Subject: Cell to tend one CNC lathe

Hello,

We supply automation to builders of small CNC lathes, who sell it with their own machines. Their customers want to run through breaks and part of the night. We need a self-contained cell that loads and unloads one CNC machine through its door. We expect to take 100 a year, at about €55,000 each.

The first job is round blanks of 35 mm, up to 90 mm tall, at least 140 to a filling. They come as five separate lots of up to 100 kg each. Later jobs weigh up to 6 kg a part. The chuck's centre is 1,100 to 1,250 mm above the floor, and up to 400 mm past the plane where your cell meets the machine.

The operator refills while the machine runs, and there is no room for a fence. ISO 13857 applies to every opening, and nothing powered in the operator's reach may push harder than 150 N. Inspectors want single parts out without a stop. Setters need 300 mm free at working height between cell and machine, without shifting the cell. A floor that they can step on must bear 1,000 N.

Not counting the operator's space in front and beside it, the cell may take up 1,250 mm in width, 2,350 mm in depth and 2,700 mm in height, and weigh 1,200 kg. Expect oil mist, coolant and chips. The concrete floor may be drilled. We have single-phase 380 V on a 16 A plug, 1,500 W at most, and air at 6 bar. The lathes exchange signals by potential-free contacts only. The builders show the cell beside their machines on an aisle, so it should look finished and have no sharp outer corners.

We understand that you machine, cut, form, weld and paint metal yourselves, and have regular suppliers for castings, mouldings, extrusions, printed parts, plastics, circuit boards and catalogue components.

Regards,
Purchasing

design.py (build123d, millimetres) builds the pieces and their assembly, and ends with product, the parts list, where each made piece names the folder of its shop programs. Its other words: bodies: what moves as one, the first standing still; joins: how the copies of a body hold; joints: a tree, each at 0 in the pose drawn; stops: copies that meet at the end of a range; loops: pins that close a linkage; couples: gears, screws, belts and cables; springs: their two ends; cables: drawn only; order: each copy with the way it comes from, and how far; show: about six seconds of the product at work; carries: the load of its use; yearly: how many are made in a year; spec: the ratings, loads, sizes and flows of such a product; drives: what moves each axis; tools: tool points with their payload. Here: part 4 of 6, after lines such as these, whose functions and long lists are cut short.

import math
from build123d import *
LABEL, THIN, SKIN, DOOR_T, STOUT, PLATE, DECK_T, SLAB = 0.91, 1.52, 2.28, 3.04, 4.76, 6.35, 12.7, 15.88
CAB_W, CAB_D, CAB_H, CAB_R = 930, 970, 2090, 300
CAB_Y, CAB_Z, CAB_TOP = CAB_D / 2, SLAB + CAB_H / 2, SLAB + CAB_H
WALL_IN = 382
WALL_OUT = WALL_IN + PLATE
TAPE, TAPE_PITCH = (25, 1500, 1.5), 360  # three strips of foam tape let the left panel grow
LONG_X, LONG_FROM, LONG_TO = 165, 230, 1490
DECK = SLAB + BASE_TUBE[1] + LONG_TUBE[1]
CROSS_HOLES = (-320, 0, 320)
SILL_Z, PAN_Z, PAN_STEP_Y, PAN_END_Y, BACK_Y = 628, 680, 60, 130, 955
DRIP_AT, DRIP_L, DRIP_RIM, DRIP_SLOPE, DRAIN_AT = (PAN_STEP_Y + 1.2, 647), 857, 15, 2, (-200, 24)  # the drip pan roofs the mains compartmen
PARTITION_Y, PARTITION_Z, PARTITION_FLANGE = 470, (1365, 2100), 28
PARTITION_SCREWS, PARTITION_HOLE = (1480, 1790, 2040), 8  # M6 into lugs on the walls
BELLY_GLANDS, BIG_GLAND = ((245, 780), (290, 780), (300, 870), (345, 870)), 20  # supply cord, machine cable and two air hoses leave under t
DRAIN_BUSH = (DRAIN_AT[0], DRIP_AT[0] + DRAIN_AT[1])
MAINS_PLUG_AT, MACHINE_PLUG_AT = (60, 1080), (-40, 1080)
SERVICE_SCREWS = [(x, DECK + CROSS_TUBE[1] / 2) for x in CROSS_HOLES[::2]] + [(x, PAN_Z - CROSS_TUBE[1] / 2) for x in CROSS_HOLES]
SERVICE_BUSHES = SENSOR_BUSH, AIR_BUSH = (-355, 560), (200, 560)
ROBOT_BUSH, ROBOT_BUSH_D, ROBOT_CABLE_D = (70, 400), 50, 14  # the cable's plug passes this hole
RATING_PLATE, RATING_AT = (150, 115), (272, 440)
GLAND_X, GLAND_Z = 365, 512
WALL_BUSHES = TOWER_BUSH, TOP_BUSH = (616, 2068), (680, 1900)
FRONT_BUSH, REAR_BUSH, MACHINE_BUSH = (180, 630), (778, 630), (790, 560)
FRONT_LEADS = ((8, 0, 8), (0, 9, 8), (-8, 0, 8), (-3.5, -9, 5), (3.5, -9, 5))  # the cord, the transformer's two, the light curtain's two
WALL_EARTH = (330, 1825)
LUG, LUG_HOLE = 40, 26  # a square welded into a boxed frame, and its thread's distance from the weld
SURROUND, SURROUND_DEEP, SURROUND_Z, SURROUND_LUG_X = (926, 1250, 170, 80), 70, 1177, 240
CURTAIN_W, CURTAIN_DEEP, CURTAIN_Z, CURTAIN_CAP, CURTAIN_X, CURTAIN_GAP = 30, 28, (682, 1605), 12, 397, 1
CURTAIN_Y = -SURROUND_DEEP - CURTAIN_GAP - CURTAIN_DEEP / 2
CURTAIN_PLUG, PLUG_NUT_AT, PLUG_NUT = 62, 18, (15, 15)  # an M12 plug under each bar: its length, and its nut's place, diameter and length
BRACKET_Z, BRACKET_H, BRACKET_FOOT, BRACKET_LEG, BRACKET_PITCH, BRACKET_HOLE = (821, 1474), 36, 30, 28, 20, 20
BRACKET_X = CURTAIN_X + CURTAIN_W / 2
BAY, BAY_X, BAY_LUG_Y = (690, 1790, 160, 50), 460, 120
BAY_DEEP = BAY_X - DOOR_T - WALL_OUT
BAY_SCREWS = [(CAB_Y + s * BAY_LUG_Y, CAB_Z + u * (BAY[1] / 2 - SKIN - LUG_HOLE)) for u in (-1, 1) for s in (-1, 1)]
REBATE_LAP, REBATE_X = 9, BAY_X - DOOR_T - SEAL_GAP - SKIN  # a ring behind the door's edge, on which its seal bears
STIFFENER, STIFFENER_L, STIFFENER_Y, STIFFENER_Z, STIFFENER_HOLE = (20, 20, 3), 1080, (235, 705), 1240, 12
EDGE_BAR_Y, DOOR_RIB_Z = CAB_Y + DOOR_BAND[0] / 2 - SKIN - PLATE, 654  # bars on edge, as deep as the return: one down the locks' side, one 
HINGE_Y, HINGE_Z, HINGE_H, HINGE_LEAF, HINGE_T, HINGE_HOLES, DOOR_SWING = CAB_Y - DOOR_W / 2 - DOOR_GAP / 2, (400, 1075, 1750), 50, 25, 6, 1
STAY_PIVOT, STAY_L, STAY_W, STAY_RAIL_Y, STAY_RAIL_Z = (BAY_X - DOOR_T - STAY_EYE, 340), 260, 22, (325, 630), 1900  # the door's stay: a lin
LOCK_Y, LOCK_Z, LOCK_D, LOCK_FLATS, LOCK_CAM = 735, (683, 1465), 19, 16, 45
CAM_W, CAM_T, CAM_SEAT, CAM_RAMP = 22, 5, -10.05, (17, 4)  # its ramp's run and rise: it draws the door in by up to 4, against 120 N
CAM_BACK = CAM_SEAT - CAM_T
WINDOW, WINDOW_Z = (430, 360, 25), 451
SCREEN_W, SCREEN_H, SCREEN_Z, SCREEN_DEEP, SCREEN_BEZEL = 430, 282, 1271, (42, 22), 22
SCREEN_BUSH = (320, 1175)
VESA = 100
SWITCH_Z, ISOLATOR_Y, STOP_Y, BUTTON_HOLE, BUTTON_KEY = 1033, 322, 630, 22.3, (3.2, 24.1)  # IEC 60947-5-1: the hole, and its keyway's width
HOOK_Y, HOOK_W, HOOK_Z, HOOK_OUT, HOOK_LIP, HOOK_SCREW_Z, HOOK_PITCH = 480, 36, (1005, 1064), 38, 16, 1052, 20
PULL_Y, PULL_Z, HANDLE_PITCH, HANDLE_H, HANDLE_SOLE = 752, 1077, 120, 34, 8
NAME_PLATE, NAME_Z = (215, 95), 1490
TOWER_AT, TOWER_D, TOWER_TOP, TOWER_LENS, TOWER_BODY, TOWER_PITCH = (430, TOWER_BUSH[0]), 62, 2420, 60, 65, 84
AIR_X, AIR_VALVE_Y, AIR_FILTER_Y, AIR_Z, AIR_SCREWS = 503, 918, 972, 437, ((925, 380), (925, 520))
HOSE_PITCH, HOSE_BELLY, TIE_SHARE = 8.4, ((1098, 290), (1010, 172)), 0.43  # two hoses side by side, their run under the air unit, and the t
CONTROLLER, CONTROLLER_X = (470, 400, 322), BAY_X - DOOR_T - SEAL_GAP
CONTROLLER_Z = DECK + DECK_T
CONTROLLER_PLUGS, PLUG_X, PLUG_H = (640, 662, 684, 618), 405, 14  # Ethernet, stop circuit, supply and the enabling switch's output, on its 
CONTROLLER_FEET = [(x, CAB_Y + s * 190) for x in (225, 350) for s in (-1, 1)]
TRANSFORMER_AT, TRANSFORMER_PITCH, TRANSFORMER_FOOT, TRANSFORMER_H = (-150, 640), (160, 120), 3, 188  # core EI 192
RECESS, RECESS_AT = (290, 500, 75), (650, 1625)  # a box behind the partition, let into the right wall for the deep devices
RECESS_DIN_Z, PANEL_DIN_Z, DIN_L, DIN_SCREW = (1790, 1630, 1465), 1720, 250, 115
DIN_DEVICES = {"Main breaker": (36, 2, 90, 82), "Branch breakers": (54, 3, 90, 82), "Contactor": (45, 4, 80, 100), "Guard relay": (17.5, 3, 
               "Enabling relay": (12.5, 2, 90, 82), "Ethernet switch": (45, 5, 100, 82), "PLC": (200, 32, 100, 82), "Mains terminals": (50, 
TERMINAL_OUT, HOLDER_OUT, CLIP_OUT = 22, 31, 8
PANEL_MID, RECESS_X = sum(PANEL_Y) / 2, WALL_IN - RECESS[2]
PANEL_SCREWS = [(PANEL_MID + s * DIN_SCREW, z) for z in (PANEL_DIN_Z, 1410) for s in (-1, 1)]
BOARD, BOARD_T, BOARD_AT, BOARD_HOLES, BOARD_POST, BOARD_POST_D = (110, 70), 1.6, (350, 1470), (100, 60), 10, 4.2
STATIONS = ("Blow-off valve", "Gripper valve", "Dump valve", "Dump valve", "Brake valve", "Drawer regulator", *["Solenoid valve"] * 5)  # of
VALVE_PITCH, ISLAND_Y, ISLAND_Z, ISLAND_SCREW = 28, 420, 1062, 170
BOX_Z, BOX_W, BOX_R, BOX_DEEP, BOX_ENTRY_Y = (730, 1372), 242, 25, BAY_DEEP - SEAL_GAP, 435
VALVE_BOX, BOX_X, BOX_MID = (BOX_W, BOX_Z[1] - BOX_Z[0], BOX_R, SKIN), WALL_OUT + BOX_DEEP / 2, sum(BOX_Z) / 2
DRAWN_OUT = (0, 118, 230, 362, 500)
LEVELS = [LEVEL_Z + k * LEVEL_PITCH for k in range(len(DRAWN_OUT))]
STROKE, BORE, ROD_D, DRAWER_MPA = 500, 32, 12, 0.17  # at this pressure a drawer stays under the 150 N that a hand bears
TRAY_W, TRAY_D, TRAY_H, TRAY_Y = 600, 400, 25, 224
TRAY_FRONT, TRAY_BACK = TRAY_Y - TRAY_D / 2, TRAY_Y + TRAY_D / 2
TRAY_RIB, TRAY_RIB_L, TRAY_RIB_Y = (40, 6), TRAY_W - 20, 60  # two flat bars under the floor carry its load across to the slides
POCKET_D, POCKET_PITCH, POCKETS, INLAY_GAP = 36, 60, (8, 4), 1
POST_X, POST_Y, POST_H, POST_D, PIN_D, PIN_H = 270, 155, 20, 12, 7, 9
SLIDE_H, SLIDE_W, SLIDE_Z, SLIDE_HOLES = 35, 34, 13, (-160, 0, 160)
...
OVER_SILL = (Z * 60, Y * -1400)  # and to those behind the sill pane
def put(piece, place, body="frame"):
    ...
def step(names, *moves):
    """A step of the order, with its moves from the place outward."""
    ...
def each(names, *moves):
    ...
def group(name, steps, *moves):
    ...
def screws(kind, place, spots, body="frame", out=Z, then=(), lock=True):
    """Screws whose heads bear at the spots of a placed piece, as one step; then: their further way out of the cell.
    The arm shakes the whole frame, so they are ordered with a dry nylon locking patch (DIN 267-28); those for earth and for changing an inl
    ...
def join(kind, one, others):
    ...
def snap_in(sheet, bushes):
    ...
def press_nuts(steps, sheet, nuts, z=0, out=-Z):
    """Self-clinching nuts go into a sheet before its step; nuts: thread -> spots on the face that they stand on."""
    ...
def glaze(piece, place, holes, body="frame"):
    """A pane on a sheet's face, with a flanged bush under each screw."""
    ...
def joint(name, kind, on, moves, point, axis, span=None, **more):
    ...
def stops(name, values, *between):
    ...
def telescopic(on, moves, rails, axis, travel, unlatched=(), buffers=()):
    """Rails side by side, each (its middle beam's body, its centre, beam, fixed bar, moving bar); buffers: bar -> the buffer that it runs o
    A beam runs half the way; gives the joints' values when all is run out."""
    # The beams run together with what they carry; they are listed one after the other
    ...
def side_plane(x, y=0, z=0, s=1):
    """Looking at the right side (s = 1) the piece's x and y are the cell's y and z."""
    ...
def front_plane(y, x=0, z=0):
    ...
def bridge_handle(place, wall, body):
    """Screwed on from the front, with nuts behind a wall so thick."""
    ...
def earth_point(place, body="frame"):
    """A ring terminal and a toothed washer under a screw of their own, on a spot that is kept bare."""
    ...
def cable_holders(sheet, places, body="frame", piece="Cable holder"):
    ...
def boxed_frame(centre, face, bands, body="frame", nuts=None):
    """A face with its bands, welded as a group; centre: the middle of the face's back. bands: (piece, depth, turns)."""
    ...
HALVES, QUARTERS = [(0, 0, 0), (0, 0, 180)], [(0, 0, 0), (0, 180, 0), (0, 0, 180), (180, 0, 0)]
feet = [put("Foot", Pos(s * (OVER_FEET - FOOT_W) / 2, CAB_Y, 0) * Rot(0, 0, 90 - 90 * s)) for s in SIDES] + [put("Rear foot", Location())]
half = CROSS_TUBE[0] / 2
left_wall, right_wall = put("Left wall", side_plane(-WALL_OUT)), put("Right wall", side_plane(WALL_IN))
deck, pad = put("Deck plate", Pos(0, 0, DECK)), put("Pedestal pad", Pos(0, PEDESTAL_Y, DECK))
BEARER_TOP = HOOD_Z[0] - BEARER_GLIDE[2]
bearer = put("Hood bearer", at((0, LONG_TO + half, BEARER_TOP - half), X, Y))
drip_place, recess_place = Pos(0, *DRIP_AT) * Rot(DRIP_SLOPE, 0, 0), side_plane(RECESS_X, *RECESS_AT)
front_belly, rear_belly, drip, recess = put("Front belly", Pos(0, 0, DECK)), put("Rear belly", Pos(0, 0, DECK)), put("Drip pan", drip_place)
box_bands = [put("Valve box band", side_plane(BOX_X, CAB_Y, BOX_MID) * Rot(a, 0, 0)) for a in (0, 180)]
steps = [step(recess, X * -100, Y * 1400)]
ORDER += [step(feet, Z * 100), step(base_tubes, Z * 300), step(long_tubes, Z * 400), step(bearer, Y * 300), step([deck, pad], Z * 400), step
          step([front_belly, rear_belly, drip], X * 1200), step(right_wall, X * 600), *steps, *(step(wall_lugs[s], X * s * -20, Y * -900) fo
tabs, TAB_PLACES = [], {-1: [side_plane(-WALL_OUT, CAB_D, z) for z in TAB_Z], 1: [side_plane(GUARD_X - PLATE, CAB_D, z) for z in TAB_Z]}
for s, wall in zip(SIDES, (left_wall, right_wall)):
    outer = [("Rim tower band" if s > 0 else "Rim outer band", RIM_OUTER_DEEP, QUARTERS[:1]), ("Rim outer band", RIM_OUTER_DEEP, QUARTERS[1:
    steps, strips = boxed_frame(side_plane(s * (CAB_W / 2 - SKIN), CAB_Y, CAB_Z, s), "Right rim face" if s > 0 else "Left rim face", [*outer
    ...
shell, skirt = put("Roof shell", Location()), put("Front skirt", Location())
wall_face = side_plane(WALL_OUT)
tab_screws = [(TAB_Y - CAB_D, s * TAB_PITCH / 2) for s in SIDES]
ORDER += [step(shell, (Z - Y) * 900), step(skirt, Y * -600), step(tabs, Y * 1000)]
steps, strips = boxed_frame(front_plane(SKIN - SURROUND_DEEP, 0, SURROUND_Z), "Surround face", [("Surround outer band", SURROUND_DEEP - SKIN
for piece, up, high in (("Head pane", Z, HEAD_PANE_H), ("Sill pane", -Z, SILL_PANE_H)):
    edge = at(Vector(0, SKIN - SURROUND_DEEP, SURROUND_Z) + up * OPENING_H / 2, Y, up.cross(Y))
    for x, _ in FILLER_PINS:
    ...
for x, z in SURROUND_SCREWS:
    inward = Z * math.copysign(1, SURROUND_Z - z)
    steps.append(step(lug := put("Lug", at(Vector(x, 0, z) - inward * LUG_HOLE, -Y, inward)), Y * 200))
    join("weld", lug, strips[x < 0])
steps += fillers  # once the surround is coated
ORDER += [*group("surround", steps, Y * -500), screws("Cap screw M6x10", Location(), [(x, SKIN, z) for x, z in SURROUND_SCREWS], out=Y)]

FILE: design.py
for s in SIDES:
    bar = Pos(s * CURTAIN_X, CURTAIN_Y, sum(CURTAIN_Z) / 2)
    places = [at((s * BRACKET_X, -SURROUND_DEEP, z), -Y, X * s) for z in BRACKET_Z]
    steps = [step([put("Light curtain emitter" if s > 0 else "Light curtain receiver", bar), put("Light curtain window", bar * Rot(0, 0, 90 - 90 * s)),
                   put("Curtain plug nut", Pos(s * CURTAIN_X, CURTAIN_Y, CURTAIN_Z[0] - PLUG_NUT_AT))], Y * -300)]
    for p in places:
        steps += [step(put("Curtain bracket", p), X * s * 100), screws("Cap screw M4x8", p, [(SKIN, u * BRACKET_PITCH / 2, CURTAIN_GAP + CURTAIN_DEEP / 2) for u in SIDES], out=X)]
    ORDER += [*group("emitter" if s > 0 else "receiver", steps, Y * -300), *(screws("Cap screw M4x8", p, [(BRACKET_HOLE, u * BRACKET_PITCH / 2, SKIN) for u in SIDES]) for p in places)]
rating, panel = put("Rating plate", front_plane(0, *RATING_AT)), put("Left panel", side_plane(-WALL_OUT - TAPE[2], CAB_Y, CAB_Z, -1))
tapes = [put("Foam tape", side_plane(-WALL_OUT, CAB_Y + k * TAPE_PITCH, CAB_Z, -1)) for k in (-1, 0, 1)]
join("glue", rating, skirt)
for name in (left_wall, panel):
    join("glue", name, tapes)
ORDER += [step([put("Gland", front_plane(0, s * GLAND_X, GLAND_Z)) for s in SIDES], Y * -200), step([put("Gland nut", front_plane(SKIN + 4, s * GLAND_X, GLAND_Z)) for s in SIDES], Y * 1700), step(rating, Y * -300), step(tapes, X * -400), step(panel, X * -400)]

# ---- Guard
guard_back = side_plane(GUARD_X, GUARD_Y, GUARD_Z)
steps, strips = boxed_frame(side_plane(CAB_W / 2 - SKIN, GUARD_Y, GUARD_Z), "Guard face", [("Guard outer band", GUARD_DEEP, HALVES), ("Guard inner band", GUARD_DEEP, HALVES)])
steps.append(step(back := put("Guard back", guard_back), X * -200))
join("weld", back, strips)
press_nuts(steps, strips[0], {5: ROOF_NUTS}, out=-Y)
press_nuts(steps, back, GUARD_NUTS, DOOR_T, Z)
steps += glaze("Guard pane", side_plane(GUARD_X, GUARD_Y, GUARD_Z, -1), GUARD_PANE_HOLES)
switch = side_plane(GUARD_X, INTERLOCK_Y, INTERLOCK_Z, -1)
snap_in(back, bush := put("Snap bush 20", side_plane(GUARD_X, *GUARD_BUSH, -1)))
guard_lock = put("Guard lock", switch), put("Guard lock bolt", switch, "lock bolt")
lock_plug = switch * at(INTERLOCK_SOCKET, Y)

steps += [step(bush, X * -200), *group("plugged guard lock", [step(guard_lock, X * -100), step(put("Guard lock plug", lock_plug), Z * 60)], X * -200),
          screws("Button screw M5x10", switch * Pos(0, 0, INTERLOCK_FLANGE[2]), INTERLOCK_SCREWS)]
ORDER += [*group("guard", steps, X * 500), *(screws("Cap screw M6x16", p, tab_screws, out=-Z) for p in TAB_PLACES[1])]

# ---- The lower compartment
bushes = [put(f"{name} cable entry", wall_face * Pos(*spot)) for name, spot in (("Top", TOP_BUSH), ("Front", FRONT_BUSH), ("Rear", REAR_BUSH), ("Machine", MACHINE_BUSH))]
tower_bush = put("Snap bush 20", side_plane(WALL_IN, *TOWER_BUSH, -1))
snap_in(right_wall, [*bushes, tower_bush])
ORDER += [step(bushes, X * 300), step(tower_bush, X * -60, Z * -100, Y * 1200)]
drain = drip_place * Pos(*DRAIN_AT)
snap_in(front_belly, bush := put("Snap bush 20", at((*DRAIN_BUSH, DECK), -Z)))
ORDER += [step(put("Drain fitting", drain * Pos(0, 0, SKIN)), Plane(drain).z_dir * 100, Y * -600), step(put("Drain nut", drain * Pos(0, 0, -4)), Plane(drain).z_dir * -60, Y * 1700), step(bush, Z * -110, Y * -600),
          step([put("Belly gland", at((*spot, DECK), -Z)) for spot in BELLY_GLANDS], Z * -150, Y * 250, X * 900), step([put("Belly gland nut", Pos(*spot, DECK + SKIN)) for spot in BELLY_GLANDS], Z * 100, Y * 1200)]
face = side_plane(CONTROLLER_X)
operator = face * Pos(*OPERATOR_AT)
controller = [put("Controller case", face), put("Controller fan", face * Pos(*FAN_AT, -2)), put("Fan guard", face * Pos(*FAN_AT)), put("Operator panel", operator), put("Start button", operator * Pos(6, 0, 1)),
              put("Controller stop collar", operator * Pos(54, 0, 1)), put("Controller stop head", operator * Pos(54, 0, 1)), put("Breaker handle", face * Pos(654, 566)), put("Port cap", face * Pos(458, 364)),
              put("Controller lock", face * Pos(682, 443)), put("Servo amplifier", face * Pos(CAB_Y, WINDOW_Z, 2 - CONTROLLER[2])), put("Main board", face * Pos(580, 400, -2) * Rot(180, 0, 0))]
join("glue", right_wall, hatch_seal := put("Hatch seal", wall_face))
ORDER += [step(controller, X * 700), screws("Cap screw M8x22", Pos(0, 0, DECK), CONTROLLER_FEET, out=-Z, then=UNDER_SKIRT), step(hatch_seal, Z * 20, X * 300)]
ORDER += [step(put("Floor pan", Location()), Z * 120, Y * -1400), screws("Button screw M5x8", Pos(0, SKIN + half, SILL_Z + THIN), [(x, 0) for x in CROSS_HOLES], then=OVER_SILL)]
service = front_plane(BACK_Y + THIN)
sheet, names = put("Service panel", service), [*(put("Panel bush 32", service * at(spot, -Z)) for spot in SERVICE_BUSHES), put("Split cable entry", service * at(ROBOT_BUSH, -Z))]
steps = [step(sheet, Y * 100), step(names, Y * 100)]
snap_in(sheet, names)
press_nuts(steps, sheet, {5: COVER_SCREWS}, THIN, Z)
transformer, cover = Pos(*TRANSFORMER_AT, CONTROLLER_Z), front_plane(BACK_Y + 2 * THIN)
ORDER += [*group("service panel", steps, Y * 3, Z * 30, Y * 900), screws("Button screw M5x8", service, SERVICE_SCREWS, out=-Z),
          step(put("Transformer", transformer), Z * 60, Y * 1500), screws("Cap screw M8x16", transformer * Pos(0, 0, TRANSFORMER_FOOT), grid(*TRANSFORMER_PITCH), then=(Z * 180, Y * 1500)),
          step(put("Service cover", cover), Y * 900), screws("Button screw M5x8", cover, COVER_SCREWS, out=-Z)]
ORDER.append(step(put("Partition", at((0, PARTITION_Y, sum(PARTITION_Z) / 2), Y, X)), Y * -40, Z * -520, Y * -900))
for z in PARTITION_SCREWS:
    seats, down = [at((s * (WALL_IN - LUG_HOLE), PARTITION_Y, z), -Y) for s in SIDES], (Z * (PARTITION_Z[0] - z), Y * -900)
    ORDER += [step([put("Black washer M6", seat) for seat in seats], Y * -45, *down), *(screws("Button screw M6x10, black", seat, [(0, 0, 1.6)], then=down) for seat in seats)]

# ---- The five levels, from the bottom up
SPRINGS, TRAYS_OUT, LATCH_LIFT = [], [], round(math.degrees(math.atan2(DOOR_T + POST_H - LATCH_TOP, TRAY_D / 2 - DOOR_T - INLAY_GAP)), 2)  # until the latch meets the inlay
for n, (z, out) in enumerate(zip(LEVELS, DRAWN_OUT), 1):
    carrier_body, tray_body, latch_body, rails, buffers = f"carrier {n}", f"tray {n}", f"latch {n}", [], {}
    moved = Pos(0, out, z)
    for s, hand in zip(SIDES, ("Left", "Right")):
        rail = Pos(s * RAIL_X, RAIL_Y, z + LEDGE_TOP)
        bar, plate = put(f"{hand} ledge", at((s * WALL_IN, 0, z + LEDGE_TOP), Y * -s, X * -s)), put(f"{hand} end plate", at((0, LEDGE_Y[1] + PLATE * (s > 0), z), Y * -s, X * s))
        join("weld", bar, plate)
        steps = [step(bar, Z * 100), step(plate, Y * 100), step(put("Profile rail", rail), Z * 100), screws("Cap screw M4x16", rail, [(0, u, RAIL_SIZE - RAIL_SINK) for u in RAIL_HOLES])]
        carriages = [put("Rail carriage", Pos(s * RAIL_X, y + out, z + LEDGE_TOP), carrier_body) for y in CARRIAGE_Y]
        steps += [*each(reversed(carriages), Y * -1100), step(put("Spacer", Pos(s * RAIL_X, RAIL_END_Y, z + LEDGE_TOP)), Z * 60), screws("Cap screw M4x16", Pos(s * RAIL_X, RAIL_END_Y, z + LEDGE_TOP), [(0, 0, SPACER_L)])]
        steps.append(step(absorber := put("Shock absorber", at((s * BUFFER_X, LEDGE_Y[1] + PLATE, z + BUFFER_Z), Y)), Y * 100))
        if s < 0:
            steps.append(step(put("Tray sensor", at((-SENSOR_X, LEDGE_Y[1] + PLATE, z + SENSOR_Z), Y)), Y * 100))
        ORDER += [*group(f"{hand.lower()} guide {n}", steps, Z * 30, X * s * -120, Y * -1400), screws("Cap screw M6x12", Pos(s * (WALL_IN - LEDGE[2]), 0, z + LEDGE_SCREW_Z), [(0, y) for y in LEDGE_SCREWS], out=X * -s, then=(X * s * -20, Y * -40, *OVER_SILL) * (n == 1))]

    tray = moved * Pos(0, TRAY_Y, 0)
    tray_pan, tray_ribs = put("Tray", tray, tray_body), [put("Tray rib", tray * at((0, s * TRAY_RIB_Y, -TRAY_RIB[1] / 2), X, Y), tray_body) for s in SIDES]
    join("weld", tray_pan, tray_ribs)
    steps = [step(tray_pan, Z * 100), step(tray_ribs, Z * -100), *bridge_handle(tray * at((0, -TRAY_D / 2, SLIDE_Z), -Y, X), DOOR_T, tray_body)]
    for s, beam_body in zip(SIDES, (f"left beam {n}", f"right beam {n}")):
        slide = tray * at((s * (WEB_X - SHIM_T), 0, SLIDE_Z), X * -s, -Y)
        seats = slide, slide * Pos(0, 0, SLIDE_W) * Rot(0, 180, 0)
        bars = put("Drawer slide bar", seats[0], carrier_body), put("Drawer slide bar", seats[1], tray_body)
        beam, pads = put("Drawer slide beam", slide, beam_body), [put("Drawer slide buffer", seat, beam_body) for seat in seats]
        buffers.update(zip(bars, pads))
        rails.append((beam_body, (slide * Pos(0, 0, SLIDE_W / 2)).position, beam, *bars))
        steps += [step([*bars, beam, *pads], X * s * 100), screws("Button screw M6x12", tray, [(s * (TRAY_W / 2 - DOOR_T), u, SLIDE_Z) for u in SLIDE_HOLES if u or s < 0], tray_body, X * -s)]
    pivot, latch = tray * at((LATCH_X + STOUT, 0, SLIDE_Z), X), put("Tray latch", tray * side_plane(LATCH_X), latch_body)
    washer = pivot * at((0, 0, -LATCH_BUSH[1]), -Z)
    coil = tray * Pos(LATCH_X + STOUT / 2, LATCH_TAIL, DOOR_T)
    SPRINGS.append({"copy": (spring := put("Latch spring", coil, tray_body)), "from": [tray_body, list(coil.position)], "to": [latch_body, list(coil.position + Z * (LATCH_SEAT - DOOR_T))]})
    steps += [step(spring, Z * 100), *group(latch_body, [step(latch, X * -100), step(put("Latch bush", pivot, tray_body), X * 50)], Z * 100), step(put("Washer M6", washer, tray_body), X * -45),
              screws("Button screw M6x30", washer, [(0, 0, 1.6)], tray_body)]
    pins = [put("Inlay pin", tray * Pos(*p, DOOR_T), tray_body) for p in PIN_SPOTS] + [put("Inlay standoff", tray * Pos(*p, DOOR_T), tray_body) for p in STANDOFF_SPOTS]
    steps += [step(pins, Z * 100), screws("Button screw M5x10", tray, PIN_SPOTS + STANDOFF_SPOTS, tray_body, -Z), step(inlay := put("Inlay", tray * Pos(0, 0, DOOR_T + POST_H), tray_body), Z * 100),
              screws("Button screw M5x10", tray * Pos(0, 0, DOOR_T + POST_H + SKIN), STANDOFF_SPOTS, tray_body, lock=False)]
    carrier, lug = put("Carrier", moved, carrier_body), put("Carrier lug", moved * front_plane(LUG_Y + LUG_T), carrier_body)
    join("weld", carrier, lug)
    steps = [step(carrier, Z * 100), step(lug, Y * 100), step(put("Pot magnet", moved * at((0, TRAY_BACK + MAGNET_H, SLIDE_Z), -Y), carrier_body), Y * -100), *group(f"tray {n}", steps, Z * 200),
             step([put("Slide shim", tray * at((s * WEB_X, 0, SLIDE_Z), X * -s, Y), carrier_body) for s in SIDES], Z * 100),
             *(screws("Button screw M6x12", tray, [(s * (WEB_X + STOUT), u, SLIDE_Z) for u in SLIDE_HOLES], carrier_body, X * s) for s in SIDES)]
    floating = moved * Pos(0, 0, FLANGE_Z + FLOAT_BUSH[1])
    ORDER += [*group(f"drawer {n}", steps, Z * 50, Y * -1500), screws("Button screw M4x10", moved * Pos(0, 0, FLANGE_Z + STOUT), CARRIAGE_SCREWS[1], carrier_body),
              step([put("Float sleeve", floating * Pos(*p), carrier_body) for p in CARRIAGE_SCREWS[-1]], Z * 45), screws("Button screw M4x10", floating * Pos(0, 0, FLOAT_BUSH[3]), CARRIAGE_SCREWS[-1], carrier_body)]

    cylinder, mount = at((CYL_X, CYL_FACE, z + CYL_Z), Y, -X), at((CYL_X, CYL_FACE, z + CYL_Z), Y, X)
    barrel, piston = put("Cylinder body", cylinder), put("Piston rod", Pos(0, out, 0) * cylinder, carrier_body)
    switches = [put("Cylinder switch", cylinder * Pos(0, CYL_E / 2 - 5.5, u)) for u in (-CYL_CAP - 20, CYL_CAP + 20 - CYL_BODY)]
    eye = moved * at((CYL_X, LUG_Y, CYL_Z), Y, X)
    nuts = [put("Rod nut", eye * Pos(0, 0, u), carrier_body) for u in (-ROD_BUSH[3] - ROD_NUT, ROD_BUSH[1] + 2)]
    brake, home = cylinder * Pos(0, 0, BLOCK_T), put("Home absorber", mount * Pos(HOME_X - CYL_X, 0, BLOCK_T))
    steps = [step([barrel, piston, *switches], Z * 100), step([put("Flow control", cylinder * at((0, CYL_E / 2, u), Y, Z * s)) for u, s in zip(CYL_PORTS, SIDES)], Z * 100),
             *each([put("Cylinder block", mount), put("Rod brake", brake)], Y * 700), screws("Cap screw M6x70", brake, [(*p, BRAKE_L - BRAKE_SINK) for p in grid(CYL_HOLES, CYL_HOLES)], then=(Y * 700,)),
             step(put("Quick exhaust", brake * at((0, CYL_E / 2, BRAKE_PORT), Y, -Z)), Z * 100), step(home, Y * 700), *each([nuts[0], put("Rod sleeve", eye * Rot(180, 0, 0), carrier_body)], Y * 60)]
    ORDER += [*group(f"cylinder {n}", steps, Y * -1400), screws("Cap screw M6x16", wall_face, [(CYL_FACE + BLOCK_T / 2, z + CYL_Z + s * BLOCK_SCREW_Z) for s in SIDES]),
              step(put("Spacer", side_plane(WALL_IN - SPACER_L, STAY_Y, z + CYL_Z)), Z * 80, X * -100, Y * -600), screws("Cap screw M4x20", wall_face, [(STAY_Y, z + CYL_Z)]),
              *each([put("Washer M10", eye * Pos(0, 0, ROD_BUSH[1]), carrier_body), nuts[1]], Y * 60)]

    joint(f"carrier {n}", "slide", "frame", carrier_body, (RAIL_X, TRAY_Y + out, z + FLANGE_Z), Y, (-out, STROKE - out))
    stops(f"carrier {n}", [-out], lug, home)
    stops(f"carrier {n}", [STROKE - out], carrier, absorber)
    DRIVES.append({"joint": f"carrier {n}", "by": [barrel, piston], "rated": round(DRAWER_MPA * math.pi / 4 * (BORE**2 - ROD_D**2)), "peak": round(DRAWER_MPA * math.pi / 4 * BORE**2), "speed": 250, "brake": True})  # pulling and pushing; 3.95 J with 100 kg on the tray
    TRAYS_OUT.append(telescopic(carrier_body, tray_body, rails, -Y, TRAY_D, {latch_body: LATCH_LIFT}, buffers))
    joint(latch_body, "hinge", tray_body, latch_body, pivot.position, -X, (0, LATCH_LIFT))
    stops(latch_body, [0], latch, tray_pan)
    stops(latch_body, [LATCH_LIFT], latch, inlay)

# ---- Electrics behind the control door
snap_in(right_wall, bushes := [put("Long bush 20", wall_face * Pos(CAB_Y, z + LEAD_Z)) for z in LEVELS])
WALL_HOLDERS, DOOR_HOLDERS = ((216, 730), (206, 1560)), ((282, 950), (282, SWITCH_Z + 75))  # for the mains, on each side of the hinges
ORDER += [step(bushes, X * 300), cable_holders(right_wall, [wall_face * Pos(*spot) * Rot(0, 0, 90) for spot in WALL_HOLDERS])]
plate, recess_floor = wall_face * Pos(0, 0, THIN), recess_place * Pos(0, 0, SKIN)
DIN_ROWS = {("Main breaker", "Branch breakers", "Contactor", "Contactor", "Guard relay"): recess_floor * Pos(0, RECESS_DIN_Z[0] - RECESS_AT[1]),
            ("Safety controller", "Ethernet switch", "Power supply"): recess_floor * Pos(0, RECESS_DIN_Z[1] - RECESS_AT[1]),
            ("PLC", "Enabling relay"): recess_floor * Pos(0, RECESS_DIN_Z[2] - RECESS_AT[1]),
            ("Mains terminals", "Signal terminals"): plate * Pos(PANEL_MID, PANEL_DIN_Z)}
sheet, posts = put("Electrical plate", wall_face), [put("Board post", wall_face * Pos(*p)) for p in grid(*BOARD_HOLES, *BOARD_AT)]
join("press", sheet, posts)
DIN_AT, steps = {}, [*earth_point(wall_face * Pos(*WALL_EARTH)), *group("electrical plate", [step(sheet, X * 100), step(posts, X * -100)], X * 300)]
for row, place in DIN_ROWS.items():
    rail, u, devices = put("DIN rail", place), 8 - DIN_SCREW, []
    for piece in row:
        width = DIN_DEVICES[piece][0]
        devices.append(put(piece, seat_of_device := place * Pos(u + width / 2, 0)))
        DIN_AT[devices[-1]], u = seat_of_device, u + width + 4
    join("clamp", rail, devices)
    steps += [*group(f"rail with {row[0].lower()}", [step(rail, X * 100), *each(devices, Y * 500)], X * 300), screws("Button screw M5x8", place, [(s * DIN_SCREW, 0, 1) for s in SIDES])]
board = wall_face * Pos(*BOARD_AT, BOARD_POST)
ORDER += [*steps, screws("Button screw M5x8", plate, PANEL_SCREWS[2:]), step(put("Machine relay board", board), X * 300), screws("Cap screw M3x6", board * Pos(0, 0, BOARD_T), grid(*BOARD_HOLES))]
island = at((WALL_OUT, ISLAND_Y, ISLAND_Z), X, -Z)
VALVE_AT = [island * Pos(((len(STATIONS) - 1) / 2 - k) * VALVE_PITCH, 0) for k in range(len(STATIONS))]
ORDER += [step([put("Valve manifold", island), put("Pressure switch", island), *map(put, STATIONS, VALVE_AT)], X * 300), screws("Cap screw M5x12", island, [(s * ISLAND_SCREW, 0, 7) for s in SIDES])]
for piece, strip, place in (("Valve lead entry", box_bands[0], at((BOX_X, BOX_ENTRY_Y, BOX_Z[1]), Z, X)), ("Valve hose entry", box_bands[1], at((BOX_X, BOX_ENTRY_Y, BOX_Z[0] + SKIN), Z, X))):
    snap_in(strip, entry := put(piece, place))
    ORDER.append(step(entry, Z * 10, X * 300))

# ---- Control door
outside, inside = side_plane(BAY_X), side_plane(BAY_X - DOOR_T)
door = put("Control door", inside, "door")
stiffeners = [put("Door stiffener", at((BAY_X - DOOR_T, y, STIFFENER_Z), Z * -s, -X), "door") for y, s in zip(STIFFENER_Y, (1, -1))]
end_play = (LATCH_BUSH[1] - STOUT) / 2
link_top = STAY_RAIL_Z - end_play - LATCH_BUSH[3]
lug_z = link_top - 2 * STOUT - LATCH_BUSH[3] - end_play
stiffeners.append(put("Stay lug", at((BAY_X - DOOR_T, STAY_PIVOT[1], lug_z), Z, -X), "door"))
door_back = inside * Pos(CAB_Y, CAB_Z)
returns = [put("Door hinge band", door_back, "door"), put("Door lock band", door_back, "door")]
bars = [put("Door edge bar", at((BAY_X - DOOR_T, EDGE_BAR_Y + PLATE, 0), -Y, Z), "door"), put("Door rib", at((BAY_X - DOOR_T, 0, DOOR_RIB_Z), Z, Y), "door")]
join("weld", door, stiffeners + returns + bars)
join("weld", *returns)
join("weld", bars[0], returns[1])
join("weld", bars[1], [returns[0], bars[0]])
join("glue", door, seals := [put(piece, inside * Pos(CAB_Y, z), "door") for piece, z in (("Door seal", CAB_Z), ("Window seal", WINDOW_Z), ("Valve box seal", BOX_MID))])
CLIP_Z = 700  # the stop button's lead passes under the valve box
clips = [inside * at((y, CLIP_Z), -Z, X) for y in (330, 560)] + [inside * at((STOP_Y, 880), -Z, Y)]
screen, isolator, stop_button, hook = outside * Pos(CAB_Y, SCREEN_Z), outside * Pos(ISOLATOR_Y, SWITCH_Z), outside * Pos(STOP_Y, SWITCH_Z), Pos(BAY_X, HOOK_Y, 0)
join("glue", name_plate := put("Name plate", outside * Pos(CAB_Y, NAME_Z), "door"), door)
snap_in(door, bush := put("Panel bush 32", inside * at(SCREEN_BUSH, -Z), "door"))
DOOR_EARTH = Vector(BAY_X - DOOR_T - STIFFENER_HOLE, STIFFENER_Y[0] + STIFFENER[2], STIFFENER_Z)
steps = [step(door, X * 100), step(stiffeners, X * -100), *each(returns + bars, X * -100), step(seals, X * -100), *earth_point(at(DOOR_EARTH, Y, -Z), "door"), step(put("Nut M5", at(DOOR_EARTH - Y * STIFFENER[2], -Y, Z), "door"), Y * -12, X * -100),
         cable_holders(door, [inside * at(spot, -Z, X) for spot in DOOR_HOLDERS], "door"), cable_holders(door, clips, "door", "Cable clip"),
         step(name_plate, X * 100), step(bush, X * -100), step([put("Touch PC", screen, "door"), put("Touch glass", screen, "door")], X * 100),
         screws("Cap screw M4x10", inside, grid(VESA, VESA, CAB_Y, SCREEN_Z), "door", -Z),
         step([put("Isolator plate", isolator, "door"), put("Isolator knob", isolator, "door")], X * 100), step(put("Isolator contacts", isolator, "door"), X * -100),
         step([put("Emergency stop collar", stop_button, "door"), put("Emergency stop head", stop_button, "door")], X * 100), step(put("Emergency stop contacts", stop_button, "door"), X * -100),
         step(put("Pendant hook", hook, "door"), X * 100), screws("Button screw M4x10", hook, [(DOOR_T, s * HOOK_PITCH / 2, HOOK_SCREW_Z) for s in SIDES], "door", X),
         step(put("Bow handle", outside * Pos(PULL_Y, PULL_Z) * Rot(0, 0, 90), "door"), X * 100), screws("Button screw M6x12", inside, [(PULL_Y, PULL_Z + s * HANDLE_PITCH / 2) for s in SIDES], "door", -Z)]
locks = [outside * Pos(LOCK_Y, z) for z in LOCK_Z]
for n, lock in enumerate(locks, 1):
    barrel, plug = put("Lock barrel", lock, "door"), put("Lock plug", lock, f"lock {n}")
    steps += [step([barrel, plug], X * 100), step(put("Lock nut", lock * Pos(0, 0, -DOOR_T - 4), "door"), X * -100)]
    joint(f"lock {n}", "hinge", "door", f"lock {n}", lock.position, X, (0, 90), holds_by=[plug, barrel])  # by a wave spring in the barrel, which isn't drawn
    stops(f"lock {n}", (0, 90), plug, barrel)
press_nuts(steps, door, DOOR_NUTS)
door_steps = group("control door", steps, X * 200)

# ---- The door is hung in its surround on the bench, and both go onto the wall
steps, strips = boxed_frame(side_plane(BAY_X - DOOR_T, CAB_Y, CAB_Z), "Door surround face", [("Door surround band", BAY_DEEP, HALVES)], nuts={5: BAY_NUTS})
steps.append(step(rebate := put("Door rebate", side_plane(REBATE_X, CAB_Y, CAB_Z)), X * -200))
join("weld", rebate, strips)
for y, z in BAY_SCREWS:
    inward = Z * math.copysign(1, CAB_Z - z)
    steps.append(step(lug := put("Lug", at(Vector(WALL_OUT, y, z) - inward * LUG_HOLE, X, inward)), X * -200))
    join("weld", lug, strips[y < CAB_Y])
steps.append(step(stay_rail := put("Stay rail", Pos(0, 0, STAY_RAIL_Z)), X * -200))
join("weld", rebate, stay_rail)
for s, strip in zip((1, -1), strips):
    steps.append(step(light := put("Light bar", at((WALL_OUT + BAY_DEEP / 2, CAB_Y + s * (BAY[0] / 2 - SKIN), CAB_Z), Y * s, Z)), Y * s * -10, X * -200))
    join("glue", light, strip)
steps += door_steps
for z in HINGE_Z:
    hinge = Pos(BAY_X + HINGE_T, HINGE_Y, z)
    leaves = put("Hinge frame leaf", hinge), put("Hinge door leaf", hinge, "door")
    steps += [step(leaves, X * 200), *(screws("Sunk screw M5x12", hinge, [(0, s * HINGE_HOLES, u * HINGE_HOLES) for u in SIDES], body, X) for s, body in zip(SIDES, ("frame", "door")))]

for n, lock in enumerate(locks, 1):
    steps += [step(put("Lock cam", lock, f"lock {n}"), X * -(CAM_T + 0.2), Y * -22.5, X * -100), step(put("Washer M5", lock * Pos(0, 0, CAM_BACK - 1), f"lock {n}"), X * -100),
              screws("Button screw M5x8", lock, [(0, 0, CAM_BACK - 1)], f"lock {n}", -Z)]
door_end, rail_end = Pos(*STAY_PIVOT, link_top - STOUT), Pos(STAY_PIVOT[0], stay_pin_y(0), link_top)
bush_l = LATCH_BUSH[1] + LATCH_BUSH[3]
steps += [step(put("Latch bush", door_end * Pos(0, 0, -LATCH_BUSH[3]), "stay"), Z * 10, X * -200), step(stay_pin := put("Latch bush", rail_end * at((0, 0, LATCH_BUSH[3]), -Z), "stay"), Z * -10, X * -200),
          step(put("Stay link", door_end * at((0, STAY_L / 2, 0), Z, Y), "stay"), X * -200),
          step([put("Washer M6", place, "stay") for place in (door_end * Pos(0, 0, -bush_l - 1.6), rail_end * Pos(0, 0, bush_l))], Y * -80, X * -200),
          screws("Button screw M6x30", door_end, [(0, 0, -bush_l - 1.6)], "stay", -Z), screws("Button screw M6x30", rail_end, [(0, 0, -STOUT)], "stay", -Z),
          step([put("Nut M6", place, "stay") for place in (door_end * Pos(0, 0, STOUT), rail_end * Pos(0, 0, bush_l + 1.6))], Z * 6.5, Y * -80, X * -200)]
ORDER += [*group("door and surround", steps, X * 600), *(screws("Cap screw M6x16", side_plane(WALL_IN), [spot], out=-Z, then=UNDER_SKIRT * (spot[1] < DECK)) for spot in BAY_SCREWS)]
joint("door", "hinge", "frame", "door", (BAY_X + HINGE_T, HINGE_Y, CAB_Z), -Z, (0, DOOR_SWING), after={"lock 1": 90, "lock 2": 90})
stops("door", [0], seals[0], rebate)
stops("door", [DOOR_SWING], stay_pin, stay_rail)
joint("stay", "hinge", "door", "stay", door_end.position, Z)
LOOPS = [{"between": ["frame", "stay"], "type": "slot", "at": list(rail_end.position), "axis": list(Z), "along": list(Y)}]

# ---- Tower and air unit
tower, air = Pos(*TOWER_AT, CAB_TOP), Pos(AIR_X, AIR_VALVE_Y, AIR_Z)
gauge = air * side_plane(24, AIR_SPAN, 0)
ORDER += [step([put("Tower foot", tower), *(put(f"Tower lens, {colour}", tower * Pos(0, 0, TOWER_BASE + k * TOWER_LENS)) for k, colour in enumerate(("amber", "green", "red")))], Z * 200),
          screws("Button screw M4x10", tower, [(0, s * TOWER_PITCH / 2, 5) for s in SIDES]),
          step([put("Air unit", air), put("Air unit bracket", air), put("Air valve knob", air), put("Filter bowl", air * Pos(0, AIR_SPAN, 0)), put("Gauge case", gauge), put("Gauge dial", gauge)], X * 300),
          screws("Button screw M5x10", side_plane(CAB_W / 2 + 4), AIR_SCREWS)]
belly = [Vector(AIR_X, *spot) for spot in HOSE_BELLY]
ORDER.append(step(put("Cable tie", at(belly[0] + (belly[1] - belly[0]) * TIE_SHARE, belly[1] - belly[0], X)), X * 300))

# ---- Pedestal
PEDESTAL = Pos(0, PEDESTAL_Y, COLUMN_Z)
foot, top = put("Pedestal foot", PEDESTAL * Pos(0, 0, -SLAB)), put("Pedestal top", Pos(0, ARM_Y, ARM_Z - TOP_T) * Rot(0, 0, -90))
column = put("Pedestal column", PEDESTAL)
ribs = [put("Pedestal rear rib" if k == 1 else "Pedestal rib", PEDESTAL * Rot(0, 0, 90 * k) * front_plane(PLATE / 2, COLUMN[0] / 2)) for k in range(4)]
join("weld", column, [foot, top, *ribs])
for name in (foot, top):
    join("weld", name, ribs)
ARM = Pos(0, ARM_Y, ARM_Z) * Rot(0, 0, -90)
BASE = ARM * Rot(0, 0, BASE_TURN)
arm_dowels = [put("Dowel 8x20", BASE * Pos(*spot, -DOWEL_DEEP)) for spot in ARM_DOWELS]
join("press", pad, pad_dowels := [put("Dowel 8x20", PEDESTAL * Pos(*spot, -SLAB - DOWEL_DEEP)) for spot in PEDESTAL_DOWELS])
ORDER += [step(pad_dowels, Z * 100, Y * 900), *group("pedestal", [step(foot, Z * 100), step(column, Z * 700), step(ribs, Z * 700), step(top, Z * 100)], Z * 20, Y * 900),
          *(screws("Cap screw M12x30", PEDESTAL * Pos(s * PEDESTAL_BOLTS / 2, 0), [(0, u * PEDESTAL_BOLTS / 2) for u in SIDES], then=(X * s * 60, Y * 900)) for s in SIDES)]

SHOULDER = ARM * Pos(J2_X, 0, J2_Z)
ELBOW = SHOULDER * Pos(0, 0, UPPER_ARM)
FORE = ELBOW * Pos(J4_X, 0, J4_UP)
HAND = FORE * Pos(WRIST_X, 0, 0) * Rot(0, 90, 0)
TOOL = HAND * at((WRIST, 0, 0), X, Y)
REDUCER = {"crossed rollers": 0, "bearing outer ring": 0, "lip seal": 0, "circular spline": 0, "output ring": 1, "flexspline": 1, "wave generator": 2}  # 0 fixed, 1 output, 2 input
MOTOR = {"motor case": 0, "ball bearing": 0, "motor stator": 0, "spring brake": 0, "encoder board": 0, "motor rotor": 2, "encoder disc": 2}
arm = [put("Arm base", BASE), put("Arm connector plate", BASE), put("Arm turret", ARM, "turret"), put("Upper arm", SHOULDER, "upper arm"), put("Arm elbow", ELBOW, "elbow"), put("Forearm", FORE, "forearm"),
       put("Arm wrist", HAND, "wrist"), flange := put("Tool flange", TOOL, "hand"), put("Wrist bearing", HAND * at((0, -FORK - 2, 0), -Y), "forearm")]
arm += [put("Upper arm cover", SHOULDER * Rot(0, 0, a), "upper arm") for a in (0, 180)] + [put("Forearm cover", FORE * Pos(WRIST_X - J5_MOTOR / 2, 0, 0) * Rot(a, 0, 0), "forearm") for a in (0, 180)]
arm += [put("Cheek bearing", p * at((0, -CHEEK_IN, 0), -Y), "upper arm") for p in (SHOULDER, ELBOW)]
AXES = [  # name, on, moves, output face, sense about its normal, range from the pose as drawn, size, ratio, rated and peak N m, degrees a second
    ("J1", "frame", "turret", ARM * Pos(0, 0, J1_Z), 1, (BASE_TURN - 180, BASE_TURN + 180), 32, 80, 118, 304, 370),
    ("J2", "turret", "upper arm", SHOULDER * at((0, CHEEK_IN, 0), Y), 1, (-100, 145), 32, 100, 137, 333, 310),
    ("J3", "upper arm", "elbow", ELBOW * at((0, CHEEK_IN, 0), Y), -1, (-70, 213), 25, 80, 63, 137, 410),
    ("J4", "elbow", "forearm", FORE * at((0, 0, 0), X), 1, (-190, 190), 20, 50, 25, 56, 550),
    ("J5", "forearm", "wrist", HAND * at((0, FORK, 0), -Y), 1, (-35, 215), 17, 50, 16, 34, 545),
    ("J6", "wrist", "hand", HAND * at((J6_X, 0, 0), X), 1, (-360, 360), 17, 50, 16, 34, 1000)]
for name, on, moves, face, sense, span, size, ratio, rated, peak, speed in AXES:
    case, output = (moves, on) if name == "J3" else (on, moves)  # the elbow carries its own motor
    rotor, axis, long, stack = f"{name} rotor", Plane(face).z_dir * sense, DRIVE[size][4], DRIVE[size][6]
    belted = name == "J5"
    wave = "J5 input" if belted else rotor
    motor = FORE * at((WRIST_X - J5_MOTOR, FOREARM_HALF + 6 + long, 0), Y) if belted else face
    parts = {part: put(f"Size {size} {part}", face, (case, output, wave)[side]) for part, side in REDUCER.items()}
    parts |= {part: put(f"Size {size} {part}", motor, (case, output, rotor)[side]) for part, side in MOTOR.items()}
    arm += [*parts.values(), put(f"Size {size} ball bearing", motor * Pos(0, 0, -stack - 28), case)]
    if name in ("J1", "J4"):
        arm.append(put(f"Size {size} cable tube", face, output))
    joint(name, "hinge", on, moves, face.position, axis, span)
    joint(wave, "hinge", case, wave, face.position, axis)
    COUPLES.append({"follows": wave, "drive": name, "ratio": ratio if name == "J3" else -ratio, "between": [parts["wave generator"], parts["flexspline"]], "unit": True})
    DRIVES.append({"joint": name, "by": [parts["motor stator"], parts["motor rotor"]], "rated": rated, "peak": peak, "speed": speed, "brake": True})
    if belted:
        pulleys = [put("Wrist pulley", FORE * at((x, FOREARM_HALF + 6.5, 0), Y), body) for x, body in ((WRIST_X - J5_MOTOR, rotor), (WRIST_X, wave))]
        belt = put("Wrist belt", FORE * at((WRIST_X - J5_MOTOR / 2, FOREARM_HALF + 6.5, 0), Y, X), case)
        arm += [*pulleys, belt, put("Size 17 input cover", face, case), put("Size 17 ball bearing", face, case), put("Size 17 input shaft", face, wave)]
        joint(rotor, "hinge", case, rotor, motor.position, axis)
        COUPLES.append({"follows": rotor, "drive": wave, "between": pulleys, "belt": belt})
join("press", arm[0], arm_dowels)
ORDER += [*group("arm", [step(arm, Z * 100), step(arm_dowels, Z * -100)], Z * 30, Y * 1200),
          *(screws("Cap screw M10x30", ARM * Pos(0, s * ARM_BOLTS / 2, ARM_FOOT_T), [(u * ARM_BOLTS / 2, 0) for u in SIDES], then=(X * s * 120, Y * 900)) for s in SIDES)]

# ---- The hand
gripper = TOOL * Pos(GRIP_OFFSET, 0, ADAPTER_T)
adapter, pins = put("Gripper adapter", TOOL, "hand"), [put("Dowel 5x14", TOOL * Pos(*spot, z), "hand") for spot, z in zip(ADAPTER_PINS, (-5, 1, 1))]
join("press", adapter, pins)
jaw_places = [gripper * Rot(0, 0, a) for a in (0, 180)]
body, jaws = put("Gripper body", gripper, "hand"), [put("Gripper jaw", p, f"jaw {n}") for n, p in enumerate(jaw_places, 1)]
pinion, switches = put("Gripper pinion", gripper, "pinion"), [put("Gripper switch", gripper * Pos(s * GRIPPER_SWITCH_X, -GRIPPER[1] / 2, GRIPPER[2] / 2), "hand") for s in SIDES]
steps = [step(adapter, Z * -60), step(pins, Z * 60), step(put("Air nozzle", gripper * at((0, ADAPTER_W / 2, -ADAPTER_T / 2), Y, Z), "hand"), Plane(TOOL).y_dir * 60)]
past_arm = (X * 150, Y * 1200)
ORDER += [*group("adapter", steps, Z * -60, *past_arm), screws("Sunk screw M5x16", TOOL * Pos(0, 0, ADAPTER_T), TOOL_SCREWS, "hand", then=(X * 220, Y * 1200)), step([body, *jaws, pinion, *switches], Z * -80, *past_arm),
          screws("Cap screw M5x30", gripper * Pos(0, 0, 21), grid(*GRIPPER_HOLES), "hand", then=(Z * -40, *past_arm))]
for n, (place, jaw) in enumerate(zip(jaw_places, jaws), 1):
    finger = place * Pos(FINGER_OPEN, 0, GRIPPER[2] + JAW_H)
    blade, pins = put("Gripper finger", finger, f"jaw {n}"), [put("Dowel 3x8", finger * Pos(x, 0, FINGER_PIN_DEEP - 8), f"jaw {n}") for x in FINGER_PINS]
    join("press", blade, pins)
    ORDER += [*group(f"finger {n}", [step(blade, Z * -60), step(pins, Z * 60)], Z * -70, *past_arm),
              screws("Cap screw M5x16", finger, [(x, 0, FINGER_SOLE) for x in FINGER_HOLES], f"jaw {n}", then=(Z * -30, *past_arm))]
    joint(f"jaw {n}", "slide", "hand", f"jaw {n}", finger.position, -Plane(place).x_dir, (0, JAW_STROKE))
    stops(f"jaw {n}", (0, JAW_STROKE), jaw, body)
joint("pinion", "hinge", "hand", "pinion", (gripper * Pos(0, 0, GRIPPER[2] - 10)).position, Plane(gripper).z_dir)
COUPLES += [{"follows": "pinion", "drive": "jaw 1", "ratio": 360 / (math.pi * PINION_D), "between": [pinion, jaws[0]], "unit": True},
            {"follows": "jaw 2", "drive": "pinion", "ratio": math.pi * PINION_D / 360, "between": [jaws[1], pinion], "unit": True}]
DRIVES.append({"joint": "jaw 1", "by": [body, jaws[0]], "rated": 550, "peak": 610, "speed": 100})  # both jaws together

# ---- Tunnel
floor, side, roof = put("Tunnel floor", Pos(0, 0, DECK)), put("Tunnel side", side_plane(-WALL_IN)), put("Tunnel roof", Pos(0, 0, GUARD_TOP))
post = put("Guard post", Pos(HOOD_X[0] + SKIN + GUARD_POST_GAP + GUARD_POST[0] / 2, TUNNEL_Y[1] - GUARD_POST[1] / 2, HOOD_MID))
join("weld", side, [floor, roof, post])
join("weld", roof, valance := put("Tunnel valance", side_plane(TUNNEL_X[1] - SKIN)))
join("glue", bearer, bearer_glide := put("Bearer strip", Pos(0, LONG_TO + half, BEARER_TOP)))
join("glue", roof, glide := put("Glide strip", Pos(GLIDE_X, TUNNEL_Y[1] - GLIDE[1] / 2, GUARD_TOP + SKIN)))
steps = [step(floor, Z * 100), step(side, X * -300), step(post, Y * 100), step(roof, Z * 300), step(valance, X * 300), step(glide, Z * 100), *glaze("Tunnel pane", side_plane(-WALL_IN, TUNNEL_WINDOW_Y, HOOD_MID, -1), TUNNEL_PANE_HOLES)]
press_nuts(steps, side, TUNNEL_NUTS, DOOR_T, Z)
ORDER += [step([bearer_glide, put("Tread plate", Pos(0, 0, DECK))], Y * 900), *group("tunnel", steps, Y * 1300),
          *(screws("Button screw M8x16", Pos(s * LONG_X, 0, DECK + PLATE), [(0, y) for y in TUNNEL_FLOOR_Y]) for s in SIDES),
          screws("Button screw M5x8", Pos(0, TUNNEL_FRONT + half, GUARD_TOP), [(x, 0) for x in CROSS_HOLES], out=-Z, then=(Z * -100, Y * 1200)),
          screws("Button screw M5x8", Pos(ROOF_TAB_X, GUARD_Y, GUARD_TOP + SKIN), [(0, s * ROOF_TAB_PITCH / 2) for s in SIDES]), *(screws("Cap screw M6x16", p, tab_screws, out=-Z) for p in TAB_PLACES[-1])]

# ---- Sliding door, with the sample drawer; two rails carry it on the guard, and two its hood on the tunnel
rails = []
tracks = [(GUARD_X, GUARD_Y, GUARD_Z + s * TRACK_Z) for s in SIDES] + [(-WALL_IN, TUNNEL_TRACK_Y, HOOD_MID + s * HOOD_TRACK_Z) for s in SIDES]
for spot, beam_body in zip(tracks, ("lower door beam", "upper door beam", "lower hood beam", "upper hood beam")):
    track = at(spot, -X, Y)
    bars = put("Door slide fixed bar", track), put("Door slide moving bar", track * Pos(0, 0, TRACK_W) * Rot(0, 180, 0), "sliding door")
    beam = put("Door slide beam", track, beam_body)
    rails.append((beam_body, (track * Pos(0, 0, TRACK_W / 2)).position, beam, *bars))
    ORDER += [step([*bars, beam], X * -30, Y * 900), screws("Sunk screw M5x16", track, [(u * TRACK_EAR, 0, 0.37 * TRACK_W) for u in SIDES])]
DOOR_OUT = telescopic("frame", "sliding door", rails, Y, DOOR_TRAVEL)  # the rails' detents hold it at both ends; run out, it is bolted
joint("guard lock", "slide", "frame", "lock bolt", switch.position, -X, (0, BOLT_STROKE), after=DOOR_OUT)
stops("guard lock", (0, BOLT_STROKE), *reversed(guard_lock))
DRIVES.append({"joint": "guard lock", "by": list(guard_lock), "rated": 10, "peak": 20, "speed": 100})  # the solenoid's push
gate, infill = side_plane(GATE_X - SKIN, GATE_Y, GUARD_Z), side_plane(INFILL_X - THIN, GATE_Y, GUARD_Z)
steps, strips = boxed_frame(gate, "Sliding door face", [("Sliding door outer band", GATE_DEEP - SKIN, HALVES), ("Sliding door inner band", GATE_DEEP - SKIN, HALVES)], "sliding door", {5: STRIKE_NUTS})
steps.append(step(door_cap := put("Sliding door cap", Pos(0, GATE_Y, GUARD_Z + GATE[1] / 2), "sliding door"), Z * 100))
join("weld", door_cap, ["Sliding door face-1", strips[1]])
for s in SIDES:
    steps.append(step(lugs := [put("Lug", at((INFILL_X, GATE_Y + s * (GATE_LUG_Y - LUG_HOLE), GUARD_Z + z), X, Y * s), "sliding door") for z in GATE_LUG_Z], X * -200))
    join("weld", strips[2 + (s < 0)], lugs)
strike = side_plane(GATE_X, INTERLOCK_Y - DOOR_TRAVEL, INTERLOCK_Z)
sleeve_place = Pos(INFILL_X - THIN, GATE_Y, SAMPLE_Z - SAMPLE_H / 2) * Rot(0, 0, 90)
drawer_place, front = sleeve_place * Pos(0, SLEEVE_MID, 0), side_plane(INFILL_X + SAMPLE_PROUD, GATE_Y, SAMPLE_Z)
sheet, sleeve = put("Sliding door infill", infill, "sliding door"), put("Sample sleeve", sleeve_place, "sliding door")
sleeve_roof = put("Sample roof", sleeve_place * Pos(0, 0, SAMPLE_H + SAMPLE_PLAY), "sliding door")
join("weld", sleeve, [sheet, sleeve_roof])
join("weld", sheet, sleeve_roof)
drawer, divider = put("Sample drawer", drawer_place, "sample drawer"), put("Sample divider", drawer_place * front_plane(SAMPLE_L / 2 - SAMPLE_WELL), "sample drawer")
join("weld", drawer, divider)
rails, inner = [], [step(drawer, Z * 100), step(divider, Z * 100), step(put("Sample front", front, "sample drawer"), X * 200), *bridge_handle(front * Pos(0, 0, SKIN), 2 * SKIN, "sample drawer")]
for s, beam_body in zip(SIDES, ("front sample beam", "rear sample beam")):
    slide = drawer_place * at((s * (SLEEVE_HALF - DOOR_T), 0, SAMPLE_SLIDE_Z), X * -s, -Y)
    bars = put("Sample slide bar", slide, "sliding door"), put("Sample slide bar", slide * Pos(0, 0, TRACK_W) * Rot(0, 180, 0), "sample drawer")
    beam = put("Sample slide beam", slide, beam_body)
    rails.append((beam_body, (slide * Pos(0, 0, TRACK_W / 2)).position, beam, *bars))
    inner += [step([*bars, beam], Y * s * 100), screws("Button screw M6x8", drawer_place, [(s * (SAMPLE_W / 2 - SKIN), u, SAMPLE_SLIDE_Z) for u in SAMPLE_HOLES], "sample drawer", X * -s)]
sample_sensor, SENSOR_HOLDER = sleeve_place * at((-SLEEVE_HALF, *SAMPLE_SENSOR), -X), (1200, 800)
snap_in("Sliding door face-1", pull := put("Flush pull", gate * Pos(*FLUSH_PULL_AT, SKIN), "sliding door"))
steps += [step(put("Door strike", strike, "sliding door"), X * 100), screws("Button screw M5x10", strike, [(0, s * STRIKE_PITCH / 2, STRIKE[2] / 2) for s in SIDES], "sliding door"), step(pull, X * 100),
          *group("infill", [step(sheet, X * 100), step(sleeve, X * -300), step(sleeve_roof, Z * 100)], X * -300), screws("Button screw M6x8", infill, [(-GATE_LUG_Y, z) for z in GATE_LUG_Z], "sliding door", -Z),
          step(put("Pot magnet", sleeve_place * at((0, SLEEVE_BACK, SAMPLE_H / 2), -Y), "sliding door"), X * 500), step(put("Sample sensor", sample_sensor, "sliding door"), Y * -100),
          cable_holders(sheet, [at((INFILL_X - THIN, *SENSOR_HOLDER), -X, Z)], "sliding door"), *group("sample drawer", inner, X * 400),
          *(screws("Cap screw M6x10", drawer_place, [(s * SLEEVE_HALF, u, SAMPLE_SLIDE_Z) for u in SAMPLE_HOLES], "sliding door", X * s) for s in SIDES)]

ORDER += [*group("sliding door", steps, X * -3, Y * 900), screws("Button screw M6x8", gate, [(GUARD_Y + u - GATE_Y, s * TRACK_Z) for u in TRACK_HOLES for s in SIDES], "sliding door", -Z, (X * -60, Y * 900))]
telescopic("sliding door", "sample drawer", rails, X, SAMPLE_TRAVEL, DOOR_OUT)  # the magnet keeps it shut

# ---- Hood
cheek_plane = side_plane(HOOD_X[0])
floor, roof, cheek = (put(piece, place, "sliding door") for piece, place in (("Hood floor", Location()), ("Hood roof", Location()), ("Hood cheek", cheek_plane)))
link_places = [infill * Pos(GATE_LUG_Y, z, -PLATE) for z in GATE_LUG_Z]
links = [put("Hood link", place, "sliding door") for place in link_places]
join("weld", floor, [roof, cheek, links[0]])
join("weld", roof, [cheek, *links[1:]])
join("weld", cheek, post := put("Guard post", Pos(HOOD_X[0] - GUARD_POST[0] / 2, HOOD_Y[0] + GUARD_POST[1] / 2, HOOD_MID), "sliding door"))
steps = [step(floor, Z * 100), step(cheek, X * -300), step(post, X * -100), step(roof, Z * 1200), step(links, X * 100), *glaze("Hood pane", side_plane(HOOD_X[0], HOOD_WINDOW_Y, HOOD_MID, -1), HOOD_PANE_HOLES, "sliding door")]
press_nuts(steps, cheek, {5: CHEEK_NUTS}, SKIN, Z)
ORDER += [*group("hood", steps, Y * 1300), screws("Button screw M6x8", cheek_plane, CHEEK_SCREWS, "sliding door", -Z),
          *(screws("Cap screw M6x16", place, [(0, 0)], "sliding door", -Z, (X * -200, Z * (HOOD_MID - place.position.Z), Y * 600)) for place in link_places)]

# ---- The plugs of the supply cord and the machine cable
# Both leads are 5 m long; they are drawn short, with their plugs under the cell
mains_plug, machine_plug = at((*MAINS_PLUG_AT, 28), Y, X), at((*MACHINE_PLUG_AT, 21.5), Y, X)
ORDER += [step(put("Machine plug", machine_plug), X * 900), step(put("Mains plug", mains_plug), X * 900)]

# ---- The ramp is stuck over the rear foot once the cell is anchored
join("glue", feet[2], foot_ramp := put("Foot ramp", Location()))
ORDER.append(step(foot_ramp, Z * 20, Y * 900))

# A cable of several cores is drawn to one terminal of its device
CABLES = []
POWER, SIGNAL, NETWORK, EARTH, AIR = "black rubber", "#8d9296 plastic", "#2f8f5b plastic", "#9fb526 plastic", "#1f74b8 plastic"


def lead(d, finish, *way, bend=4, beside=(0, 0, 0)):
    """Straight runs, and corners with a radius of bend x d. A name in the way is the body that holds the corners after it; beside: the lead's place in a bundle, at its start."""
    body, bodies, points, through = "frame", [], [], []
    for item in way:
        if isinstance(item, str):
            body = item
        else:
            bodies.append(body)
            points.append(Vector(item))
    runs, off = [(b - a).normalized() for a, b in zip(points, points[1:])], Vector(beside)
    for k, (a, b) in enumerate(zip(runs[:1] + runs, runs + runs[-1:])):
        mitre = off - a * (off.dot(b) / (1 + a.dot(b)))
        points[k], off = points[k] + mitre, mitre - b * mitre.dot(b)
    spans = [b - a for a, b in zip(points, points[1:])]
    cuts = [0, *(bend * d * math.tan(math.radians(a.get_angle(b)) / 2) for a, b in zip(spans, spans[1:])), 0]
    fits = [min(1, span.length / (a + b or 1)) for span, a, b in zip(spans, cuts, cuts[1:])]
    for k, point in enumerate(points):
        cut = cuts[k] * min(fits[max(k - 1, 0):k + 1])
        for s, span in ((-1, spans[k - 1] if k else None), (1, spans[k] if k < len(spans) else None)):
            if span is not None:
                spot = point + span.normalized() * s * cut
                if through and (spot - Vector(through[-1][1])).length < d and s < 0:
                    if k < len(spans):
                        continue
                    through.pop()
                if s < 0 or not k or cut > 0.5:
                    through.append([bodies[k], [round(v, 1) for v in spot], [round(v, 3) for v in span.normalized()]])
    CABLES.append({"d": d, "finish": finish, "through": through})


LANES = (1852, 1720, 1542, 1396)  # in the recess: above, between and below its rows
OVER, UNDER, CROSSING = PANEL_DIN_Z + 60, PANEL_DIN_Z - 60, 1398  # along the terminals, and over the valve box
DOOR_LOOP = (1180, 1480)


def terminal(device, k, side, lane, out=None):
    """From a device's terminal k, above (1) or below (-1), to a lane; and from there out of the recess, to x = out."""
    width, ways, high, _ = DIN_DEVICES[device.split("-")[0]]
    x, y, z = (DIN_AT[device] * Pos((k - (ways - 1) / 2) * width / ways, side * high / 2, TERMINAL_OUT)).position
    return [(x, y, z), (x, y, lane), *([(out, y, lane)] if out else [])]


def jumper(d, finish, start, end, lane):
    lead(d, finish, *terminal(*start, lane), *reversed(terminal(*end, lane)))


def riser(d, finish, start, end, x, y):
    """Between two terminals, each with its lane, by an upright run at x and y."""
    a, b = (terminal(*spot, x if DIN_AT[spot[0]].position.X < WALL_IN < x else None) for spot in (start, end))
    lead(d, finish, *a, (x, y, start[3]), (x, y, end[3]), *reversed(b))


def to_door(x, y):
    """Down along the hinges, with a belly of slack for the door's swing."""
    return [(x, y, DOOR_LOOP[1] + 40), (x - 6, y + 60, DOOR_LOOP[1] - 80), "door", (x, y + 8, DOOR_LOOP[0] - 60)]


def from_bay(bush, place, x, inner_x):
    """From a lane of the control bay straight through its place in an entry of the wall."""
    return [(u, bush[0] + place[0], bush[1] + place[1]) for u in (x, WALL_OUT + 2, WALL_IN - 4, inner_x)]


def in_entry(place, *heights):
    """Straight through its place in an entry of the valve box."""
    return [(BOX_X + place[0], BOX_ENTRY_Y + place[1], z) for z in heights]


def from_floor(plug, gland):
    """From a plug along the floor, and up through its gland."""
    x, y, z = plug.position
    return [(x, y, z), (x, y - 120, z), (gland[0] - 90, gland[1], z), (*gland, z), (*gland, DECK + 110)]


# ---- Mains
HELD_X, TRANSFORMER_TOP, CONTROLLER_TOP = WALL_OUT + HOLDER_OUT, CONTROLLER_Z + TRANSFORMER_H, CONTROLLER_Z + CONTROLLER[1] + PLUG_H
lead(8, POWER, *from_floor(mains_plug, BELLY_GLANDS[0]), (95, 780, 480), (95, 260, 560), *reversed(from_bay(FRONT_BUSH, FRONT_LEADS[0], HELD_X, 95)), (HELD_X, 216, 700), (HELD_X, 216, 775), (398, 216, 850), (398, 216, 1500),
     (400, 256, 1580), *reversed(terminal("Mains terminals-1", 0, -1, UNDER - 20)))
lead(8, POWER, *terminal("Mains terminals-1", 0, 1, OVER + 5), (426, 194, OVER + 5), *to_door(426, 194), (426, 202, 950), (426, ISOLATOR_Y, 950), (426, ISOLATOR_Y, SWITCH_Z - 32))
lead(8, POWER, *terminal("Main breaker-1", 0, 1, LANES[0] + 10, 401), (401, 290, LANES[0] + 10), (HELD_X, 206, 1800), *to_door(HELD_X, 206)[:-1], (426, 214, SWITCH_Z + 75), (426, ISOLATOR_Y, SWITCH_Z + 75), (426, ISOLATOR_Y, SWITCH_Z + 32))
